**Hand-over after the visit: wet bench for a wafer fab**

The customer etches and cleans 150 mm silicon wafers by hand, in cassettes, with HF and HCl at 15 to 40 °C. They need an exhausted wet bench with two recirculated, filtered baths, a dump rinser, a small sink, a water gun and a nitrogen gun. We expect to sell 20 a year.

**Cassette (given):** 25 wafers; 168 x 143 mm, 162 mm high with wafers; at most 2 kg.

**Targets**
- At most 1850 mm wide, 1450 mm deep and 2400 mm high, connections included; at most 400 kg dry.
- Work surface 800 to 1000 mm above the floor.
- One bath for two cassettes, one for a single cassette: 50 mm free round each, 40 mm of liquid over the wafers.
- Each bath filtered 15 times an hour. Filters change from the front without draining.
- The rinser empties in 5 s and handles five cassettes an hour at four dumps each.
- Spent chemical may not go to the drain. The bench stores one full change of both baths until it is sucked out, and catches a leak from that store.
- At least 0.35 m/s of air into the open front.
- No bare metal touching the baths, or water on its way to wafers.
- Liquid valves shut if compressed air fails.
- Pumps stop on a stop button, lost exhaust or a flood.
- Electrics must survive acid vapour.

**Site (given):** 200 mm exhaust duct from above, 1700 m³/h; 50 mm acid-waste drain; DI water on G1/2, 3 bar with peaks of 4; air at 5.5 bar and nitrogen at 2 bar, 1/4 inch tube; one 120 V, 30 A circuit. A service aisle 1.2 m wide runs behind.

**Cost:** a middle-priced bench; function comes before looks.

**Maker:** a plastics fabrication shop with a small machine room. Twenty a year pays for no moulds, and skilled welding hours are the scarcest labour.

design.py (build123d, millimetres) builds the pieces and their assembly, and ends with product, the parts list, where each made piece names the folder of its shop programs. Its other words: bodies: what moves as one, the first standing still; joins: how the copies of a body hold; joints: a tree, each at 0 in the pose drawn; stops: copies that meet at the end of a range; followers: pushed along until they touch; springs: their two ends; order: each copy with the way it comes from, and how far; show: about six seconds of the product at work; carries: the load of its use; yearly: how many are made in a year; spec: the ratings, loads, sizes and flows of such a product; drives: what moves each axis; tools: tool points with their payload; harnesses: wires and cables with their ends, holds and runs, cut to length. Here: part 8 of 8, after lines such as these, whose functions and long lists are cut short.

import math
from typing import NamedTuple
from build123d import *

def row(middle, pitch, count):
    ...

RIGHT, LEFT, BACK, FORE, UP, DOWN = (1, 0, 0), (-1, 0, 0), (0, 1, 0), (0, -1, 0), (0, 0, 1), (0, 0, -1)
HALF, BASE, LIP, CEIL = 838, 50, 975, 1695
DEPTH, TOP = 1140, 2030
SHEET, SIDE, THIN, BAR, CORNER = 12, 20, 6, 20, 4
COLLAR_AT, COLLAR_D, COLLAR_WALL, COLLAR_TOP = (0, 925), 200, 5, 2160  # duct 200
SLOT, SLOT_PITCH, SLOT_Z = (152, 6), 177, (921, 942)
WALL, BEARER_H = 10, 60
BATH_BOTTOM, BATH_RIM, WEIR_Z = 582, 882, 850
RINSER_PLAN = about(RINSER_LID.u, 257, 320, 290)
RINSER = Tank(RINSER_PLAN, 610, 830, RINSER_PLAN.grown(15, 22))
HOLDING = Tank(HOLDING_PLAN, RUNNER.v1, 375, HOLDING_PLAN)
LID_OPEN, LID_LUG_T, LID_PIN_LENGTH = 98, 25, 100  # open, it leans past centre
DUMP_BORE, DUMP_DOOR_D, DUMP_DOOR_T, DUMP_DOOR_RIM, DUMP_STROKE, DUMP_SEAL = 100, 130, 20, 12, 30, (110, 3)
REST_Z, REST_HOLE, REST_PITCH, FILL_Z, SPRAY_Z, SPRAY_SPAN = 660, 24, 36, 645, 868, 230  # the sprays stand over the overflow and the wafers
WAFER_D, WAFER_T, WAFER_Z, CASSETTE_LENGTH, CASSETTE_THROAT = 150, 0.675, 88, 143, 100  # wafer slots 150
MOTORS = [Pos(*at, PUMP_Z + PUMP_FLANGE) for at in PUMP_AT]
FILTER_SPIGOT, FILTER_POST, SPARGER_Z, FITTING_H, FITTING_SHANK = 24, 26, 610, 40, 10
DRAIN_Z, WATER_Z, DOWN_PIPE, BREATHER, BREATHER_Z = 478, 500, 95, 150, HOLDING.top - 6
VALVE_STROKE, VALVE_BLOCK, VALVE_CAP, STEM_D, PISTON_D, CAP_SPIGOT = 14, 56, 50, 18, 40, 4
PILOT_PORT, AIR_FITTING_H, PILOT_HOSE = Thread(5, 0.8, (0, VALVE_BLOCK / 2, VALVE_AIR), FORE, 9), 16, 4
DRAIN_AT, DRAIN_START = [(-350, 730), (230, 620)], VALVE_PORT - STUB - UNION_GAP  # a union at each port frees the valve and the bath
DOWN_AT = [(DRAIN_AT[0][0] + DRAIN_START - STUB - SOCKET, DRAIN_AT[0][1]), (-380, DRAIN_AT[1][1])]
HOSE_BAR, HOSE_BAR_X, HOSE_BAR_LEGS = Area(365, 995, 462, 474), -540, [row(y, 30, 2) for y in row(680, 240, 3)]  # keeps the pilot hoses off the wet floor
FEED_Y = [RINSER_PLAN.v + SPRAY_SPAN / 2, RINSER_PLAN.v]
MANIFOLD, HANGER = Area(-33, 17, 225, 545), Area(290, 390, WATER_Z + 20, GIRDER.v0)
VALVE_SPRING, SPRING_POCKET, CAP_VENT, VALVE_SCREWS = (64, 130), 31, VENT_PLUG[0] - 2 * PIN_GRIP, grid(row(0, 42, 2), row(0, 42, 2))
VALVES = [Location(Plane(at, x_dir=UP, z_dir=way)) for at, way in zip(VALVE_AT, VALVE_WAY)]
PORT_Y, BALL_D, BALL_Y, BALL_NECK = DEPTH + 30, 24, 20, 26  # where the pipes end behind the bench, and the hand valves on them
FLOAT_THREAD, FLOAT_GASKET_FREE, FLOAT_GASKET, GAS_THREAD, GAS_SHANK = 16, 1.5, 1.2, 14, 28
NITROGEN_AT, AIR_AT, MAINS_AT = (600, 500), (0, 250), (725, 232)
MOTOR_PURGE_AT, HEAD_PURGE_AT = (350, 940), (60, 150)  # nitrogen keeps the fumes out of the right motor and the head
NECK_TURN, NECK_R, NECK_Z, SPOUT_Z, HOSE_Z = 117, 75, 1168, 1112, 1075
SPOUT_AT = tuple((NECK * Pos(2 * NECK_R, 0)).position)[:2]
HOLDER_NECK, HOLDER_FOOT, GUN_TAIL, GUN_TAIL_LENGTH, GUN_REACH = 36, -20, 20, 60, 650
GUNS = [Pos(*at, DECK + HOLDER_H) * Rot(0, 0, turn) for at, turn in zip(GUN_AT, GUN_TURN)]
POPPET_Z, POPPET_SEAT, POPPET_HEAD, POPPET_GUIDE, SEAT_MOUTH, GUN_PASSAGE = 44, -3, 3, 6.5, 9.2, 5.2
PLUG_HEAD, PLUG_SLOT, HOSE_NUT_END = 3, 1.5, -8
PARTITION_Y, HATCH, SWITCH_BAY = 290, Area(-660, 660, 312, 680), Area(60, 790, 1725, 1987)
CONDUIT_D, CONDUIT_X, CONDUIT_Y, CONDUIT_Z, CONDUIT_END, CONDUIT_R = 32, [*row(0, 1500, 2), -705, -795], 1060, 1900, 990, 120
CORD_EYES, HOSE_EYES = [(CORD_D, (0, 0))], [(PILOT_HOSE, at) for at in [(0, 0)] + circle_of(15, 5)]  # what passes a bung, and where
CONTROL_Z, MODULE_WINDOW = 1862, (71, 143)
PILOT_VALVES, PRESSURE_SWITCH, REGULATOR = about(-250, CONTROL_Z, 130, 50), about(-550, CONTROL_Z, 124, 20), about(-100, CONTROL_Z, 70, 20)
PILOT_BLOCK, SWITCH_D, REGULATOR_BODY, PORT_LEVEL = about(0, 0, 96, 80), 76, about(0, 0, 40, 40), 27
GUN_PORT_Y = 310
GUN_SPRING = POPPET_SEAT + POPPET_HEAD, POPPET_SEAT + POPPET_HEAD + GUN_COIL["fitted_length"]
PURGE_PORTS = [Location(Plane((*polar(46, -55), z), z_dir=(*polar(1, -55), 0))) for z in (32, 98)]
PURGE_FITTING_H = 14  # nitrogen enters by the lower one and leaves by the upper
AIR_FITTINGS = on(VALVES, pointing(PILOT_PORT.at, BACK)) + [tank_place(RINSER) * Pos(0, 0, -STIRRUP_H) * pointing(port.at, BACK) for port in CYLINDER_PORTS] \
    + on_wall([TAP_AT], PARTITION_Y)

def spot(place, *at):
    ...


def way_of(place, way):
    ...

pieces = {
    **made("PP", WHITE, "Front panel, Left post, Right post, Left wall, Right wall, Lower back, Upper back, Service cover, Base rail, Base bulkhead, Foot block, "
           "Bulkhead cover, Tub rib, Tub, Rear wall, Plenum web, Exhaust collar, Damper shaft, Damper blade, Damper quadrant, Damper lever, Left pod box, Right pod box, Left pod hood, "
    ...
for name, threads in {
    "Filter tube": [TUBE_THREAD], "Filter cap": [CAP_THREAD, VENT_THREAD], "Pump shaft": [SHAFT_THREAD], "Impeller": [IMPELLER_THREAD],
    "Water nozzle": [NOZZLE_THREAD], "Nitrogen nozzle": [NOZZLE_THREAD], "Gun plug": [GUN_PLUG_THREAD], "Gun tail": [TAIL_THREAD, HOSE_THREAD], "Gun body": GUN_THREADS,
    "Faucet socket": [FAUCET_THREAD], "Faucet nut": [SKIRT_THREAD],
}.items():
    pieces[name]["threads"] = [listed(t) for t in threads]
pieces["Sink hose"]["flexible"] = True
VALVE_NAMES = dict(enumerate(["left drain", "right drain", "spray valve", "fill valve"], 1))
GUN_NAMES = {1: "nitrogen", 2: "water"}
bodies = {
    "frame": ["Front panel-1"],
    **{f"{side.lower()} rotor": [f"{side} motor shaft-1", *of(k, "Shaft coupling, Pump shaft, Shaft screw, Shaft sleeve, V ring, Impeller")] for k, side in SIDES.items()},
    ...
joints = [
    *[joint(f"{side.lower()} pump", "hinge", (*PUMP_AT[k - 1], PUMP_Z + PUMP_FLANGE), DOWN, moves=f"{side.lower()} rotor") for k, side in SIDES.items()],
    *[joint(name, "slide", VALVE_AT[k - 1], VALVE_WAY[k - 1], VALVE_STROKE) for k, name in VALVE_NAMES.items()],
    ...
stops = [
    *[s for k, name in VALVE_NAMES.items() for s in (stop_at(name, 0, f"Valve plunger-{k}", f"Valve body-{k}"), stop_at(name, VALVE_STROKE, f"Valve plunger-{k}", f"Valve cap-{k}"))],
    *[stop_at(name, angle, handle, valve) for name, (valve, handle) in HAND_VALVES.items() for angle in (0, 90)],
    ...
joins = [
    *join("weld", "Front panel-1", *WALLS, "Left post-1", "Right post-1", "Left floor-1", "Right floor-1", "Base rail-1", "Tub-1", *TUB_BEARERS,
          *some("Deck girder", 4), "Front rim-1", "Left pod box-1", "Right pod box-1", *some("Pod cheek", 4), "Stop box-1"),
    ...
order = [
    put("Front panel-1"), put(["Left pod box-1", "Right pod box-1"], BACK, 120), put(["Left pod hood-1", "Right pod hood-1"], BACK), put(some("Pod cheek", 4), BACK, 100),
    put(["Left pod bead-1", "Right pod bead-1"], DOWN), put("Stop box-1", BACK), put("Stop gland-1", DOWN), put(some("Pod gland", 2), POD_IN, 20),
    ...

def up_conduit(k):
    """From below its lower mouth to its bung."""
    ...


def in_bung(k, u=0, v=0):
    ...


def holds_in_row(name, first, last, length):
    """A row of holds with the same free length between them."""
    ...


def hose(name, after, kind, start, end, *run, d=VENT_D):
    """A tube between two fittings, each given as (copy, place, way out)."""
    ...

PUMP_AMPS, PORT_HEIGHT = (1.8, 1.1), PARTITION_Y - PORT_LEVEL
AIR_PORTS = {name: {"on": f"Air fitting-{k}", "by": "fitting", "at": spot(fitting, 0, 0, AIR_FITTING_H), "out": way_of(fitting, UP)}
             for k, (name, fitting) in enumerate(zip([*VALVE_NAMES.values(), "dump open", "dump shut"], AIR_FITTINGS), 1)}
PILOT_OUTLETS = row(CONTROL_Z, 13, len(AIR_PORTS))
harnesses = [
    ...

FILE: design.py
    {"name": "Pilot air", "after": "@rinser",
     "ends": {**AIR_PORTS, **{f"{name} pilot": {"on": "Pilot valves-1", "by": "fitting", "at": [PILOT_VALVES.u + PILOT_BLOCK.u0, PORT_HEIGHT, z], "out": LEFT}
                              for name, z in zip(AIR_PORTS, PILOT_OUTLETS)}},
     "holds": {**{f"{name} eye": in_bung(2, *at)["bung"] for name, (_, at) in zip(AIR_PORTS, sorted(HOSE_EYES, key=lambda eye: -eye[1][1]))},
               "fan": {"at": [CONDUIT_X[2], PARTITION_Y + 90, CONDUIT_Z], "along": BACK},
               **{f"bar {n}": {"tie": "Hose bar-1", "at": [HOSE_BAR_X, y, HOSE_BAR.v1 + 6], "along": FORE} for n, y in enumerate(row(680, -120, 6), 1)},
               **{f"pipe {n}": {"tie": "Drain pipe-1", "at": [x, DRAIN_AT[1][1] - 12, DRAIN_Z], "along": RIGHT} for n, x in enumerate(row(-70, 105, 4), 1)}},
     "runs": [*[[f"{name} pilot", 490, [-550, 200, z + 13], [-660, 200, 1895], f"{name} eye", 86, "fan"] for name, z in zip(AIR_PORTS, PILOT_OUTLETS)],
              {"via": ["fan", 2260, *up_conduit(2)[-2::-1], [-640, 1090, 640], [-555, 1075, 500], *holds_in_row("bar", 1, 6, 121)],
               "cover": "ties"},
              ["bar 3", 320, [-520, 680, 490], [-420, 668, 485], [-325, 654, 482], "left drain"],
              ["bar 4", 365, [-510, 565, 488], [-320, 580, 482], *holds_in_row("pipe", 1, 4, 106), 255, [150, 575, 478], [250, 535, 478], "right drain"],
              ["bar 5", 148, "spray valve"], ["bar 6", 149, [-515, 333, 485], [-460, 324, 497], "fill valve"], ["bar 6", 120, "dump open"], ["bar 6", 100, "dump shut"]],
     "cables": [{"kind": "PE hose", "d": PILOT_HOSE, "from": f"{name} pilot", "to": name} for name in AIR_PORTS]},
    hose("Suction hose", "Pressure switch-1", "PE hose", ("Air fitting-7", spot(AIR_FITTINGS[6], 0, 0, AIR_FITTING_H), FORE),
         ("Pressure switch-1", [PRESSURE_SWITCH.u - SWITCH_D / 2 - 8, PORT_HEIGHT, CONTROL_Z], LEFT), 95, d=PILOT_HOSE),
    hose("Air supply", "Gas inlet-2", "PU hose", ("Gas inlet-2", [*AIR_AT, TOP - GAS_SHANK], DOWN),
         ("Air regulator-1", [REGULATOR.u + REGULATOR_BODY.u1, PORT_HEIGHT, CONTROL_Z], RIGHT), 185),
    hose("Regulated air", "Gas inlet-2", "PU hose", ("Air regulator-1", [REGULATOR.u + REGULATOR_BODY.u0, PORT_HEIGHT, CONTROL_Z], LEFT),
         ("Pilot valves-1", [PILOT_VALVES.u + PILOT_BLOCK.u1, PORT_HEIGHT, CONTROL_Z + 20], RIGHT), 88),
    hose("Nitrogen hose", "@nitrogen gun", "PFA hose", ("Gas inlet-1", [NITROGEN_AT[0], DEPTH - GAS_SHANK, NITROGEN_AT[1]], FORE),
         ("Hose nut-1", spot(GUNS[0], 0, 0, HOSE_NUT_END - GUN_TAIL_LENGTH), DOWN), 1700,
         [520, 1010, 470], [330, 900, 450], [340, 740, 450], [430, 630, 450], [450, 480, 455], [600, 405, 485], [705, 360, 600]),
    hose("Purge hose", "@right deck", "clear PFA hose", ("Purge inlet-1", [MOTOR_PURGE_AT[0], DEPTH - GAS_SHANK, MOTOR_PURGE_AT[1]], FORE),  # through a slot of the well
         ("Purge fitting-1", spot(MOTORS[1] * PURGE_PORTS[0], 0, 0, PURGE_FITTING_H), way_of(PURGE_PORTS[0], UP)), 610,
         [350, 1050, 915], [350, 1010, 845], [350, 968, 850], [350, 966, 900], [355, 941, SLOT_Z[0]], [385, 880, 915], [420, 790, 915], [412, 722, 928], d=PILOT_HOSE),
    hose("Water hose", "@water gun", "PFA hose", ("Tube fitting-3", [MANIFOLD.u1 + FITTING_H, GUN_PORT_Y, WATER_Z], RIGHT),
         ("Hose nut-2", spot(GUNS[1], 0, 0, HOSE_NUT_END - GUN_TAIL_LENGTH), DOWN), 1600,
         [200, 350, 480], [400, 360, 465], [440, 230, 465], [380, 120, 468], [480, 55, 470], [650, 95, 485], [718, 225, 600]),
]

product = {
    "name": "Wet bench with process tanks",
    "yearly": 20,
    "pieces": pieces, "bodies": bodies, "joins": joins, "joints": joints, "stops": stops, "order": order, "harnesses": harnesses,
    "followers": [{"joint": f"{name} poppet", "between": [f"Gun poppet-{k}", f"Gun trigger-{k}"], "toward": -1} for k, name in GUN_NAMES.items()],

    "springs": [
        *[{"copy": f"Valve spring-{k}", "from": ["frame", spot(VALVES[k - 1], 0, 0, VALVE_SPRING[1])], "to": [name, spot(VALVES[k - 1], 0, 0, VALVE_SPRING[0])]}
          for k, name in VALVE_NAMES.items()],
        *[{"copy": f"Gun spring-{k}", "from": [f"{name} gun", spot(GUNS[k - 1], 0, GUN_SPRING[1], POPPET_Z)], "to": [f"{name} poppet", spot(GUNS[k - 1], 0, GUN_SPRING[0], POPPET_Z)]}
          for k, name in GUN_NAMES.items()]],
    "drives": [
        {"joint": "left pump", "by": ["Left motor-1", "Left motor shaft-1"], "rated": 0.25, "peak": 0.5, "speed": 3400 * 6, "brake": False},
        {"joint": "right pump", "by": ["Right motor flange-1", "Right motor shaft-1"], "rated": 0.16, "peak": 0.3, "speed": 3000 * 6, "brake": False},
        {"joint": "dump door", "by": ["Dump cylinder-1", "Dump rod-1"], "rated": 380, "peak": 440, "speed": 100, "brake": False},  # at 5.5 bar
        *[{"joint": name, "by": [f"Valve body-{k}", f"Valve plunger-{k}"], "rated": 550, "peak": 550, "speed": 50, "brake": False} for k, name in VALVE_NAMES.items()]],
    "tools": [{"on": "Cassette rest-1", "at": [RINSER_PLAN.u, RINSER_PLAN.v, REST_Z + THIN], "payload_kg": 2},
              {"on": "Dump door-1", "at": [RINSER_PLAN.u, RINSER_PLAN.v, RINSER.bottom], "payload_kg": 2.7}],  # no tool, but the water that stands on the door
    "carries": [{"on": ["Right deck-1"], "newtons": 200}, {"on": ["Left deck-1"], "newtons": 200},
                {"on": ["Left bath body-1"], "newtons": 650}, {"on": ["Right bath body-1"], "newtons": 390}, {"on": ["Holding body-1"], "newtons": 1250}],
    "show": [
        {"light": True, "seconds": 0.3},
        {"move": {"left lid": 220, "right lid": 220, "rinser lid": LID_OPEN}, "seconds": 1},
        {"move": {"left pump": 1440, "right pump": 1440, "cassette": 420}, "seconds": 1.2},
        {"move": {"cassette": 0, "left lid": 0, "right lid": 0}, "seconds": 1},
        {"move": {"rinser lid": 0, "fill valve": VALVE_STROKE, "faucet": 90, "water gun": 180}, "seconds": 0.8},
        {"move": {"fill valve": 0, "spray valve": VALVE_STROKE, "dump door": DUMP_STROKE, "water trigger": 5}, "seconds": 0.6},
        {"move": {"spray valve": 0, "dump door": 0, "water trigger": 0, "water gun": 0, "faucet": 0, "left drain": VALVE_STROKE, "right drain": VALVE_STROKE}, "seconds": 0.8},
        {"move": {"left drain": 0, "right drain": 0, "left fascia": 80, "right fascia": 80}, "seconds": 0.8},
        {"move": {"left fascia": 0, "right fascia": 0}, "seconds": 0.8}],
    "spec": {
        "size": [2 * HALF, None, COLLAR_TOP],
        "grams": 350000,
        "volts": 120, "watts": 450, "wafer": WAFER_D, "bar": 3, "range_c": [15, 40], "rpm": 3400,
        "meets": ["HF", "HCl", "DI water"],
        "wetted": ["Left bath body-1", "Right bath body-1", "Rinser body-1", "Sink body-1", "Holding body-1", "Tub-1", "Pump casing-1", "Impeller-1", "Shaft sleeve-1",
                   "Filter tube-1", "Valve body-1", "Valve plunger-1", "Seat ring-1", "Casing screw-1", "Valve screw-1", "Dump rod-1", "Float nut-1", "Gun spring-2"],
        "flows": [
            *[{"of": "acid", "bar": 0.03, "in": [*DRAIN_AT[k], BATH_BOTTOM], "out": [*DOWN_AT[k], HOLDING.top], "open": {name: VALVE_STROKE}, "shut": {name: 0}, "bore": 6}
              for k, name in enumerate(("left drain", "right drain"))],
            *[{"of": "water", "bar": 3, "in": [MANIFOLD.u, PORT_Y, WATER_Z], "out": [RINSER_PLAN.u1, y, z], "open": {name: VALVE_STROKE}, "shut": {name: 0}, "bore": 6}
              for name, y, z in zip(("spray valve", "fill valve"), FEED_Y, (SPRAY_Z, FILL_Z))],
            {"of": "water", "bar": 0.025, "in": [RINSER_PLAN.u, RINSER_PLAN.v, RINSER.bottom + WALL], "out": [RINSER_PLAN.u + DUMP_DOOR_D / 2 + 5, RINSER_PLAN.v, RINSER.bottom - WALL],
             "open": {"dump door": DUMP_STROKE}, "shut": {"dump door": 0}, "bore": 15},
            {"of": "water", "bar": 3, "in": [MANIFOLD.u, PORT_Y, WATER_Z], "out": [*SPOUT_AT, HOSE_Z], "open": {"faucet": 90}, "shut": {"faucet": 0}, "bore": 6}],
        "mates": [["Port valve-1", "G1/2"], ["Cassette-1", "wafer slots 150"]]},
}
